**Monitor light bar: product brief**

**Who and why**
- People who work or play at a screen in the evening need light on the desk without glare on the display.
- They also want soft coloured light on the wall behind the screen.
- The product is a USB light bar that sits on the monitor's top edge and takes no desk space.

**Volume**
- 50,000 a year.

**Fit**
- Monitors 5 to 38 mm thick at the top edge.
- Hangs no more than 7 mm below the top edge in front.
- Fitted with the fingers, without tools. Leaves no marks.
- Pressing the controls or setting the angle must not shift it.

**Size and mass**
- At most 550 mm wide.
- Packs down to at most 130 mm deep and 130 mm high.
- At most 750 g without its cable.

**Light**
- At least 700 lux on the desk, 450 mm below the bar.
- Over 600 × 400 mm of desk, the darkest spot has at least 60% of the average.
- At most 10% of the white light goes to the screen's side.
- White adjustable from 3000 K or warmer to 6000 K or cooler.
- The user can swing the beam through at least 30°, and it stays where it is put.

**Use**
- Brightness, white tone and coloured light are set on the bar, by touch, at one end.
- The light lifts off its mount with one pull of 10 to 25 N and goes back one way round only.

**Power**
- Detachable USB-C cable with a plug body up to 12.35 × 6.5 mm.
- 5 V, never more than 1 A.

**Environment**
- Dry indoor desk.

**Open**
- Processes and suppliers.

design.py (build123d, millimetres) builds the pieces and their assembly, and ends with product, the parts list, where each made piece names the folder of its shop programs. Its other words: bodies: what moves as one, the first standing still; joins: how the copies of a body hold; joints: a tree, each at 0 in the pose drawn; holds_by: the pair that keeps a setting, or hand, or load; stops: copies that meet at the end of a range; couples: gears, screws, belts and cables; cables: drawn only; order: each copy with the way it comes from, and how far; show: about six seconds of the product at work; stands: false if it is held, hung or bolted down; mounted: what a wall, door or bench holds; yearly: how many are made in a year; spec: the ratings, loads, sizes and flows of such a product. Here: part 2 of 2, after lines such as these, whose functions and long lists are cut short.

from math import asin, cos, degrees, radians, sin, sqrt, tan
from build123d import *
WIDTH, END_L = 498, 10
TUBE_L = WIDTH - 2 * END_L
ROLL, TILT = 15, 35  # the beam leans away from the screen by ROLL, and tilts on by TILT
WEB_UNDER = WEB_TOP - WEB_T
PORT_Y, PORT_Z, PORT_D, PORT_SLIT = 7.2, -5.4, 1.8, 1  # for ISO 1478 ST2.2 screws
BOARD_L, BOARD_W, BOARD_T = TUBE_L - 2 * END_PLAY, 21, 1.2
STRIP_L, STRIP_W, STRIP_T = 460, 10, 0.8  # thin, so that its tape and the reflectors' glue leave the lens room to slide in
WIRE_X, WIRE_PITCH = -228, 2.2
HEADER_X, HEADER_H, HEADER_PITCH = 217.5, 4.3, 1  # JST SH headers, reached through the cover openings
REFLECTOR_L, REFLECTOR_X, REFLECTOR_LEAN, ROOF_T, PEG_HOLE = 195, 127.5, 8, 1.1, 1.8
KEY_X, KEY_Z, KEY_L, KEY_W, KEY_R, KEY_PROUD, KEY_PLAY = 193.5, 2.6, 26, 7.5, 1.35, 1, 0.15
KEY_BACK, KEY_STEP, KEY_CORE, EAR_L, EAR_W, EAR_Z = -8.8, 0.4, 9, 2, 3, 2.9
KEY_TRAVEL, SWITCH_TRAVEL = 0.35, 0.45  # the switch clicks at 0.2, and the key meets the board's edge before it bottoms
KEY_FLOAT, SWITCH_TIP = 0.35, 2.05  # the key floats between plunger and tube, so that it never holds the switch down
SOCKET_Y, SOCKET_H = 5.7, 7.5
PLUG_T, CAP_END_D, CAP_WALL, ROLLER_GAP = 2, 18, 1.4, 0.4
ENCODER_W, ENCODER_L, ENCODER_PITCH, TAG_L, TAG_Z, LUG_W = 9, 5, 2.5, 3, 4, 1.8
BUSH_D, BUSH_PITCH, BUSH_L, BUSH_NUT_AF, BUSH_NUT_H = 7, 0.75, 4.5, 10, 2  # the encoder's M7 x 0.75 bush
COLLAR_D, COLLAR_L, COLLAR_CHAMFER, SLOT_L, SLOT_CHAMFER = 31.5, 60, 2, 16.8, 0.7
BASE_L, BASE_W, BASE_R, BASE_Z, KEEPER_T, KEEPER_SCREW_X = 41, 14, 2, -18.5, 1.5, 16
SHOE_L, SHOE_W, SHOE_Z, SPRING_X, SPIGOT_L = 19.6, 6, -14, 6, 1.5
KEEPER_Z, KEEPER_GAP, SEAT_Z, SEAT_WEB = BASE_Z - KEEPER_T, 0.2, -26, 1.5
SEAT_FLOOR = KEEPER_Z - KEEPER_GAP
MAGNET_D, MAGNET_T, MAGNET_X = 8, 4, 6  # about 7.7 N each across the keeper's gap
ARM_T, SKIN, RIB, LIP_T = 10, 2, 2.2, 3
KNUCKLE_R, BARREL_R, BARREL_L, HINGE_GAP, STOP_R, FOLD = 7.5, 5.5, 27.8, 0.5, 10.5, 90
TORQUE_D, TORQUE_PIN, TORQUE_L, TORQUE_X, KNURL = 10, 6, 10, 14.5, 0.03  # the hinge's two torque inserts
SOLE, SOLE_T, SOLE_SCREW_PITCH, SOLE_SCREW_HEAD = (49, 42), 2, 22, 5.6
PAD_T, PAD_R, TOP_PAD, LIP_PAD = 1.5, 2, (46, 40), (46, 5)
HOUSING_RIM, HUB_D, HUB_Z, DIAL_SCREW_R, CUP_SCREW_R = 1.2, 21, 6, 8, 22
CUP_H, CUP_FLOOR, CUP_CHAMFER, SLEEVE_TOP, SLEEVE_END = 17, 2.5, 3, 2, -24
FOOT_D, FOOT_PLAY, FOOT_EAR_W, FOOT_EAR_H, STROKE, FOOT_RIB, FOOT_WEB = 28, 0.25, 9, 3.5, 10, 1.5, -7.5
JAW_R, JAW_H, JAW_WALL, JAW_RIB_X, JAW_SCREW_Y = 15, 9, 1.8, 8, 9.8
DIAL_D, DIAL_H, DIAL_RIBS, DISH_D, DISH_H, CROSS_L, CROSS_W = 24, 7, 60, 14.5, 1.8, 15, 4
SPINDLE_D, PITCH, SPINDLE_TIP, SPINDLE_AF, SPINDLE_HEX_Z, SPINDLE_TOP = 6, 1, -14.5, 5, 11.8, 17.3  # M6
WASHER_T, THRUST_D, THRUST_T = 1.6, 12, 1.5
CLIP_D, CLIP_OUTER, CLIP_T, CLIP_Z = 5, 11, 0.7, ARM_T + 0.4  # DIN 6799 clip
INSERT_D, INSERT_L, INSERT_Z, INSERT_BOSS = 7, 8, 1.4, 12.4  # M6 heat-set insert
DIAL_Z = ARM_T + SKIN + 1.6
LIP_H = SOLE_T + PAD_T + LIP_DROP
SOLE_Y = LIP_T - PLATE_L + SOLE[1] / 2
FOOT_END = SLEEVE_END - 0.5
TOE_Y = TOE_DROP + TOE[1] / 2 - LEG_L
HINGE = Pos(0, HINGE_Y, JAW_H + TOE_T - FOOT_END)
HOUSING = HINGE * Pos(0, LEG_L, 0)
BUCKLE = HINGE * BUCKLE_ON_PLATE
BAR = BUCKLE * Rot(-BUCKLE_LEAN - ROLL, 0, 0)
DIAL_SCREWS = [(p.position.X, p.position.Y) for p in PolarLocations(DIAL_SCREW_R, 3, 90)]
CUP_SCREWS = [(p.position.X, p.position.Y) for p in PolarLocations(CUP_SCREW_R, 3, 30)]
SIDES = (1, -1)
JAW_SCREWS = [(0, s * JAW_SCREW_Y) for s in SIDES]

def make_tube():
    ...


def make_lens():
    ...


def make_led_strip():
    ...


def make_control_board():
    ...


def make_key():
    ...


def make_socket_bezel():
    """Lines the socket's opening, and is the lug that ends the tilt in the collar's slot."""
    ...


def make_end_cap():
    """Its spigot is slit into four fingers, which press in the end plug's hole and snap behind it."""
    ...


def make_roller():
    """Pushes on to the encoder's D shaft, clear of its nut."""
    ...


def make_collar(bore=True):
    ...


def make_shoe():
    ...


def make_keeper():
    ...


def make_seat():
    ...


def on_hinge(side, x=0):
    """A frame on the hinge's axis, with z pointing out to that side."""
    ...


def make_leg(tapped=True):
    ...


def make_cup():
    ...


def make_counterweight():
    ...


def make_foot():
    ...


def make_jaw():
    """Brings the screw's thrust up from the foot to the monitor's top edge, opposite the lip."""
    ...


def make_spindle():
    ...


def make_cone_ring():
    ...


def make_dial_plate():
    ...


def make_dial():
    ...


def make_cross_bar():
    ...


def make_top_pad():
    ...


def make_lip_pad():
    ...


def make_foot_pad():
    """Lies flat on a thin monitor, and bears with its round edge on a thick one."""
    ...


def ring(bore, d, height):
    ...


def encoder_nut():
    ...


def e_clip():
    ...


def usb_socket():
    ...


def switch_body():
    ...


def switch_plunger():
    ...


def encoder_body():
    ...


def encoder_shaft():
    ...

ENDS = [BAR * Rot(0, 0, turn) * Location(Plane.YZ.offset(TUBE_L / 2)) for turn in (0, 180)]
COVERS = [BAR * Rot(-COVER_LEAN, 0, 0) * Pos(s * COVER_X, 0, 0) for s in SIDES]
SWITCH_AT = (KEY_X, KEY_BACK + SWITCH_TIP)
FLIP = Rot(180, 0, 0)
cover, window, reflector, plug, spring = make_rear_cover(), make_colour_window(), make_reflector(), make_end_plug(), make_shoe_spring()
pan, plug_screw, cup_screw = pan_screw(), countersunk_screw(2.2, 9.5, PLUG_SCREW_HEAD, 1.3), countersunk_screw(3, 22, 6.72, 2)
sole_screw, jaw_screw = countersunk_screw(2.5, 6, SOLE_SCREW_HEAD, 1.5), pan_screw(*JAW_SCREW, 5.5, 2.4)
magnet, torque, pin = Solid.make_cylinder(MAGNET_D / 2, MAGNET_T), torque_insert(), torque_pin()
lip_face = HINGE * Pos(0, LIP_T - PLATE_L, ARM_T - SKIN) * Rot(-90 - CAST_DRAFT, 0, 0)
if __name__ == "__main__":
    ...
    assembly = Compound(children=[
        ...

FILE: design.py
        HINGE * Pos(0, SOLE_Y - 0.5, -SOLE_T - PAD_T) * make_top_pad(),  # Top pad-1
        lip_face * Pos(0, ARM_T - SKIN + LIP_H - 0.2 - LIP_PAD[1] / 2, 0) * make_lip_pad(),  # Lip pad-1
        BUCKLE * make_seat(),  # Seat-1

        *[BUCKLE * Pos(s * KEEPER_SCREW_X, 0, SEAT_Z + SEAT_WEB) * pan for s in SIDES],  # Seat screw
        *[BUCKLE * Pos(s * MAGNET_X, 0, SEAT_FLOOR - MAGNET_T) * magnet for s in SIDES],  # Magnet
        *[HINGE * on_hinge(s, TORQUE_X) * torque for s in SIDES],  # Torque insert
        *[HINGE * on_hinge(s, TORQUE_X) * pin for s in SIDES],  # Torque pin
        HOUSING * make_leg(),  # Leg-1
        HOUSING * make_cup(),  # Cup-1
        HOUSING * Pos(0, 0, CUP_FLOOR - CUP_H) * make_counterweight(),  # Counterweight-1
        *[HOUSING * Pos(x, y, -CUP_H) * FLIP * cup_screw for x, y in CUP_SCREWS],  # Cup screw
        HOUSING * Pos(0, 0, ARM_T) * make_cone_ring(),  # Cone ring-1
        HOUSING * Pos(0, 0, ARM_T) * make_dial_plate(),  # Dial plate-1
        *[HOUSING * Pos(x, y, ARM_T + SKIN) * pan for x, y in DIAL_SCREWS],  # Dial screw
        HOUSING * make_spindle(),  # Spindle-1
        HOUSING * Pos(0, 0, HUB_Z - WASHER_T) * ring(6.4, THRUST_D, WASHER_T),  # Thrust washer-1
        HOUSING * Pos(0, 0, CLIP_Z) * e_clip(),  # E-clip-1
        HOUSING * Pos(0, 0, DIAL_Z) * make_dial(),  # Dial-1
        HOUSING * Pos(0, 0, DIAL_Z + DIAL_H - DISH_H) * make_cross_bar(),  # Cross bar-1
        HOUSING * make_foot(),  # Foot-1
        HOUSING * Pos(0, 0, INSERT_Z) * ring(SPINDLE_D, INSERT_D, -INSERT_L),  # Foot nut-1
        HOUSING * Pos(0, 0, FOOT_END) * make_jaw(),  # Jaw-1
        *[HOUSING * Pos(x, y, FOOT_END - SKIN) * FLIP * jaw_screw for x, y in JAW_SCREWS],  # Jaw screw
        HOUSING * Pos(0, TOE_Y, FOOT_END - JAW_H) * FLIP * make_foot_pad(),  # Foot pad-1
        BUCKLE * make_collar(),  # Collar-1
        BUCKLE * make_shoe(),  # Shoe-1
        *[BUCKLE * Pos(s * SPRING_X, 0, BASE_Z) * spring for s in SIDES],  # Shoe spring
        BUCKLE * Pos(0, 0, KEEPER_Z) * make_keeper(),  # Keeper-1
        *[BUCKLE * Pos(s * KEEPER_SCREW_X, 0, KEEPER_Z) * FLIP * pan for s in SIDES],  # Keeper screw
        BAR * make_tube(),  # Tube-1
        *[place * cover for place in COVERS],  # Rear cover
        *[place * window for place in COVERS],  # Colour window
        BAR * make_lens(),  # Lens-1
        *[BAR * Pos(s * REFLECTOR_X, 0, WEB_UNDER - STRIP_T) * reflector for s in SIDES],  # Reflector
        BAR * Pos(0, 0, WEB_UNDER) * FLIP * make_led_strip(),  # LED strip-1
        BAR * Pos(0, 0, -BOARD_T) * make_control_board(),  # Control board-1
        BAR * Pos(0, SOCKET_Y, 0) * usb_socket(),  # USB socket-1
        BAR * make_socket_bezel(),  # Socket bezel-1
        BAR * Pos(KEY_X, 0, 0) * make_key(),  # Key-1
        BAR * Pos(SWITCH_AT) * switch_body(),  # Switch-1
        BAR * Pos(SWITCH_AT) * switch_plunger(),  # Switch plunger-1
        *[end * plug for end in ENDS],  # End plug
        *[end * Pos(s * PORT_Y, PORT_Z, PLUG_T) * plug_screw for end in ENDS for s in SIDES],  # Plug screw
        ENDS[0] * encoder_body(),  # Encoder-1
        ENDS[0] * Pos(0, 0, PLUG_T) * encoder_shaft(),  # Encoder shaft-1
        ENDS[0] * Pos(0, 0, PLUG_T) * encoder_nut(),  # Encoder nut-1
        ENDS[0] * Pos(0, 0, PLUG_T) * make_roller(),  # Roller-1
        ENDS[1] * Pos(0, 0, PLUG_T) * make_end_cap(),  # End cap-1
    ])


def at(frame, x=0, y=0, z=0):
    return list((frame * Pos(x, y, z)).position)


def way(frame, x, y, z):
    return list((frame * Pos(x, y, z)).position - frame.position)


def made(name, material, finish):
    return {name: {"folder": name.lower().replace(" ", "_"), "material": material, "finish": finish}}


def copies(name, count):
    return [f"{name}-{k + 1}" for k in range(count)]


def put(names, direction=None, travel=30):
    return {"put": names if isinstance(names, list) else [names], **({"from": direction, "travel": travel} if direction else {})}


def lead(colour, x, y, start, pin):
    """A wire of a harness: from its start at (x, y) over the control board, and down into that pin of the header at its end."""
    side = 1 if x > 0 else -1
    way_points = [(x + dx, y, z, heading) for dx, z, heading in start] + [(side * (HEADER_X + 3), pin * HEADER_PITCH, HEADER_H + 3.5, [-side, 0, 0]), (side * HEADER_X, pin * HEADER_PITCH, HEADER_H, BAR_DOWN)]
    return {"d": 0.8, "finish": f"{colour} plastic", "through": [["bar", at(BAR, *place), heading] for *place, heading in way_points]}


GREY, BLACK = "#5c5e63 paint", "#1c1c1e plastic"
UP, DOWN, RIGHT, LEFT = [0, 0, 1], [0, 0, -1], [1, 0, 0], [-1, 0, 0]
BAR_UP, BAR_DOWN, SEAT_UP, SEAT_DOWN = way(BAR, 0, 0, 1), way(BAR, 0, 0, -1), way(BUCKLE, 0, 0, 1), way(BUCKLE, 0, 0, -1)
COVER_UP = way(COVERS[0], 0, 0, 1)
WIRE_LOOP = [(0, WEB_UNDER, BAR_UP), (-4, -2.3, LEFT), (-7.5, 0, BAR_UP), (-4, 3.5, RIGHT)]
SWITCH, ENCODER = "side tactile switch 4.5 x 3.4 with locating pegs, 1 N, 12 V 50 mA", "panel rotary encoder 9 mm, M7 bush, 20 detents, 5 V"
TORQUE = "torque hinge insert 10 x 20, knurled body and pin, 0.25 N m"

product = {
    "name": "Monitor light bar",
    "yearly": 50000,
    "pieces": {
        **made("Top plate", "aluminium A380", GREY), **made("Leg", "aluminium A380", GREY), **made("Seat", "aluminium A380", GREY),
        **made("Collar", "aluminium A380", "#232325 paint"), **made("Tube", "aluminium 6063-T6", "black anodised"),
        **made("Rear cover", "PC", "#232325 plastic"), **made("Reflector", "PC", "aluminium"),
        **made("Colour window", "PC", "#b5654a plastic"),
        **made("Lens", "PC", "clear"),
        **made("LED strip", "FR4", "white plastic"), **made("Control board", "FR4", "black plastic"),
        **made("Key", "ABS", "#3c3d40 plastic"), **made("Socket bezel", "ABS", BLACK), **made("End plug", "ABS", BLACK),
        **made("End cap", "ABS", "#6e7074 plastic"), **made("Roller", "ABS", "#6e7074 plastic"),
        **made("Shoe", "acetal (POM)", BLACK), **made("Shoe spring", "spring steel", "steel"), **made("Keeper", "steel DC01", "zinc steel"),
        **made("Sole", "ABS", BLACK), **made("Jaw", "ABS", BLACK),
        **made("Cup", "ABS", "#55575b plastic"), **made("Counterweight", "sintered steel", "blackened steel"), **made("Foot", "ABS", BLACK),
        **made("Spindle", "cold-heading steel C10C", "zinc steel"), **made("Cone ring", "ABS", "#55575b plastic"), **made("Dial plate", "ABS", BLACK),

        **made("Dial", "ABS", "#3c3d40 plastic"), **made("Cross bar", "ABS", "#a8122c plastic"),
        **made("Top pad", "rubber EPDM", "black rubber"), **made("Lip pad", "rubber EPDM", "black rubber"), **made("Foot pad", "rubber EPDM", "black rubber"),
        **{name: {"bought": "ISO7045 M2.5x6"} for name in ("Seat screw", "Keeper screw", "Dial screw")},
        "Cup screw": {"bought": "ISO10642 M3x22"}, "Sole screw": {"bought": "ISO10642 M2.5x6"}, "Jaw screw": {"bought": "TAPPING 2.9x9.5"},
        "Thrust washer": {"bought": "NYLON M6"},
        "E-clip": {"bought": "DIN6799 5"}, "Foot nut": {"bought": "INSERT M6x8"}, "Magnet": {"bought": "MAGNET 8x4"},
        **{name: {"bought": TORQUE, "material": "steel", "finish": "zinc steel", "grams": 4} for name in ("Torque insert", "Torque pin")},  # their knurls and inner spring clips are left out
        "Plug screw": {"bought": "countersunk tapping screw ST2.2 x 9.5", "material": "steel", "finish": "blackened steel", "grams": 0.3,
                       "threads": [{"male": True, "d": 2.2, "pitch": -0.8, "from": [0, 0, -1], "to": [0, 0, -9.5]}]},
        "USB socket": {"bought": "USB Type-C receptacle, vertical, 5 V 3 A", "material": "stainless steel", "finish": "stainless steel", "grams": 1},  # its tongue is plastic, and its legs are left out
        **{name: {"bought": SWITCH, "material": "plastic", "finish": BLACK, "grams": grams} for name, grams in (("Switch", 0.1), ("Switch plunger", 0.005))},
        "Encoder": {"bought": ENCODER, "material": "zinc", "finish": "zinc steel", "grams": 1.5,
                    "threads": [{"male": True, "d": BUSH_D, "pitch": BUSH_PITCH, "from": [0, 0, PLUG_T - 0.5], "to": [0, 0, BUSH_L]}]},
        "Encoder nut": {"bought": "panel nut M7 x 0.75", "material": "steel", "finish": "zinc steel", "grams": 0.7,
                        "threads": [{"male": False, "d": BUSH_D, "pitch": BUSH_PITCH, "from": [0, 0, 0], "to": [0, 0, BUSH_NUT_H]}]},
        "Encoder shaft": {"bought": ENCODER, "material": "zinc", "finish": "zinc steel", "grams": 0.8},
    },
    "bodies": {
        "frame": ["Top plate-1"],
        "leg": ["Leg-1", "Cup-1", "Counterweight-1", "Cone ring-1", "Dial plate-1", "Thrust washer-1", *copies("Cup screw", 3), *copies("Dial screw", 3), *copies("Torque pin", 2)],
        "dial": ["Spindle-1", "E-clip-1", "Dial-1", "Cross bar-1"],
        "foot": ["Foot-1", "Foot nut-1", "Jaw-1", "Foot pad-1", *copies("Jaw screw", 2)],
        "bar": ["Tube-1", "Lens-1", "LED strip-1", "Control board-1", "USB socket-1", "Socket bezel-1", "Switch-1", "Encoder-1", "Encoder nut-1", "End cap-1", *copies("Plug screw", 4),
                *[copy for name in ("Rear cover", "Colour window", "Reflector", "End plug") for copy in copies(name, 2)]],
        "key": ["Key-1", "Switch plunger-1"],
        "roller": ["Roller-1", "Encoder shaft-1"],
    },

    "joins": [
        ["Top pad-1", "Sole-1", "glue"], ["Lip pad-1", "Top plate-1", "glue"],  # by the sheet's own adhesive back
        ["Foot pad-1", "Jaw-1", "glue"], *[[magnet, "Seat-1", "glue"] for magnet in copies("Magnet", 2)],
        *[["Keeper-1", magnet, "magnet"] for magnet in copies("Magnet", 2)],
        *[[f"Torque insert-{k}", "Top plate-1", "press"] for k in (1, 2)], *[[f"Torque pin-{k}", "Leg-1", "press"] for k in (1, 2)],
        ["Foot nut-1", "Foot-1", "press"], ["Dial-1", "Spindle-1", "glue"], ["Cross bar-1", "Dial-1", "glue"],
        ["LED strip-1", "Tube-1", "glue"],  # by 0.2 mm thermal tape, whose thickness is left out
        *[[reflector, "LED strip-1", "glue"] for reflector in copies("Reflector", 2)],
        ["Socket bezel-1", "Tube-1", "glue"], ["End cap-1", "End plug-2", "snap"], ["Roller-1", "Encoder shaft-1", "press"],
        *[[part, "Control board-1", "solder"] for part in ("USB socket-1", "Switch-1")],
        *[[f"Colour window-{k}", f"Rear cover-{k}", "weld"] for k in (1, 2)],  # ultrasonic, in a nest that holds both straight
        *[[part, "Tube-1", "snap"] for part in copies("Rear cover", 2) + copies("Colour window", 2)],
    ],
    "joints": [
        {"name": "fold", "type": "hinge", "on": "frame", "moves": "leg", "at": at(HINGE), "axis": LEFT, "range": [0, FOLD], "holds_by": ["Torque pin-1", "Torque insert-1"]},
        {"name": "dial", "type": "hinge", "on": "leg", "moves": "dial", "at": at(HOUSING, z=ARM_T), "axis": UP, "range": [0, 360 * STROKE / PITCH]},
        {"name": "foot", "type": "slide", "on": "leg", "moves": "foot", "at": at(HOUSING), "axis": DOWN, "range": [0, STROKE]},
        {"name": "tilt", "type": "hinge", "on": "frame", "moves": "bar", "at": at(BAR), "axis": LEFT, "range": [0, TILT], "holds_by": ["Shoe-1", "Tube-1"]},
        {"name": "key", "type": "slide", "on": "bar", "moves": "key", "at": at(BAR, KEY_X, KEY_BACK, KEY_Z), "axis": way(BAR, 0, 1, 0), "range": [-KEY_FLOAT, KEY_TRAVEL], "holds_by": ["Switch plunger-1", "Switch-1"]},
        {"name": "roller", "type": "hinge", "on": "bar", "moves": "roller", "at": at(ENDS[0]), "axis": RIGHT, "holds_by": ["Encoder shaft-1", "Encoder-1"]},
    ],
    "couples": [{"follows": "foot", "drive": "dial", "ratio": PITCH / 360, "between": ["Foot nut-1", "Spindle-1"]}],
    "stops": [
        *[{"joint": "fold", "at": end, "between": ["Leg-1", "Top plate-1"]} for end in (0, FOLD)],
        *[{"joint": "tilt", "at": end, "between": ["Socket bezel-1", "Collar-1"]} for end in (0, TILT)],
        {"joint": "foot", "at": 0, "between": ["Foot-1", "Spindle-1"]}, {"joint": "foot", "at": STROKE, "between": ["Foot-1", "Cup-1"]},
        {"joint": "key", "at": -KEY_FLOAT, "between": ["Key-1", "Tube-1"]}, {"joint": "key", "at": KEY_TRAVEL, "between": ["Key-1", "Control board-1"]},
    ],
    "cables": [*[lead(colour, WIRE_X, (k - 1.5) * WIRE_PITCH, WIRE_LOOP, k - 1.5) for k, colour in enumerate(("red", "yellow", "white", "blue"))],
               *[lead(colour, TUBE_L / 2 - ENCODER_L - TAG_L, (k - 1) * ENCODER_PITCH, [(TAG_L / 2, TAG_Z, LEFT)], k - 1) for k, colour in enumerate(("green", "black", "orange"))]],
    "order": [
        put("Tube-1"), put("LED strip-1", BAR_DOWN), {"put": ["Key-1"], "path": [way(BAR, 0, 8, 0), way(COVERS[0], 0, 0, 30)]},
        {"group": "board", "steps": [
            put("Control board-1"), put("USB socket-1", BAR_UP), put(["Switch-1", "Switch plunger-1"], BAR_UP)]},
        put("@board", RIGHT, WIDTH),  # the strip's harness hangs out of the left mouth, then is folded over the board and plugged in
        {"group": "encoder", "steps": [put("End plug-1"), put(["Encoder-1", "Encoder shaft-1"], LEFT), put("Encoder nut-1", RIGHT)]},
        put("Reflector-1", BAR_DOWN), put("Reflector-2", BAR_DOWN), put("Lens-1", LEFT, WIDTH),
        put("@encoder", RIGHT), put("End plug-2", LEFT), put(["Plug screw-1", "Plug screw-2"], RIGHT), put(["Plug screw-3", "Plug screw-4"], LEFT),
        put("Roller-1", RIGHT), put("End cap-1", LEFT),
        *[{"group": f"cover {k}", "steps": [put(f"Colour window-{k}"), put(f"Rear cover-{k}", COVER_UP)]} for k in (1, 2)],
        put("Collar-1", LEFT, WIDTH / 2 + COLLAR_L), put("Socket bezel-1", BAR_UP),
        put("@cover 1", COVER_UP), put("@cover 2", COVER_UP),  # hooked in along one edge, then pressed home barb by barb
        put("Shoe-1", SEAT_DOWN), put(copies("Shoe spring", 2), SEAT_DOWN), put("Keeper-1", SEAT_DOWN), put(copies("Keeper screw", 2), SEAT_DOWN),
        {"group": "foot", "steps": [put("Foot-1"), put("Foot nut-1", UP)]},
        {"group": "leg", "steps": [
            put("Leg-1"), put("Thrust washer-1", DOWN), put("Spindle-1", DOWN), put("E-clip-1", LEFT), put("Cone ring-1", UP), put("Dial plate-1", UP),
            put(copies("Dial screw", 3), UP), put("Dial-1", UP), put("Cross bar-1", UP),
            put("@foot", DOWN), put("Counterweight-1", DOWN), put("Cup-1", DOWN), put(copies("Cup screw", 3), DOWN),
            put("Jaw-1", DOWN), put(copies("Jaw screw", 2), DOWN), put("Foot pad-1", DOWN)]},
        {"group": "clamp", "steps": [
            put("Top plate-1"), put("Seat-1", SEAT_UP), put(copies("Seat screw", 2), SEAT_UP), put(copies("Magnet", 2), SEAT_UP),
            put("Sole-1", DOWN), put(copies("Sole screw", 2), DOWN), put("Top pad-1", DOWN), put("Lip pad-1", [0, 1, -0.3], 15),
            put("@leg", [0, 1, 0]), put(["Torque insert-1", "Torque pin-1"], RIGHT), put(["Torque insert-2", "Torque pin-2"], LEFT)]},
        put("@clamp", SEAT_DOWN),
    ],
    "show": [
        {"move": {"fold": FOLD}, "seconds": 1.5}, {"move": {"dial": 1800}, "seconds": 1.5}, {"move": {"key": KEY_TRAVEL}, "seconds": 0.3},
        {"light": True, "move": {"key": 0}, "seconds": 0.5}, {"move": {"tilt": 25}, "seconds": 1.2}, {"move": {"roller": 180}, "seconds": 1},
    ],
    "stands": False,
    "mounted": ["Top plate-1"],  # it lies on the monitor's top edge, which lip and jaw pinch
    "spec": {"size": [WIDTH, None, None], "grams": 660, "volts": 5, "watts": 5,
             "work": [{"drive": "dial", "by": "finger", "out": "foot", "travel": STROKE, "newtons": 10}]},
}
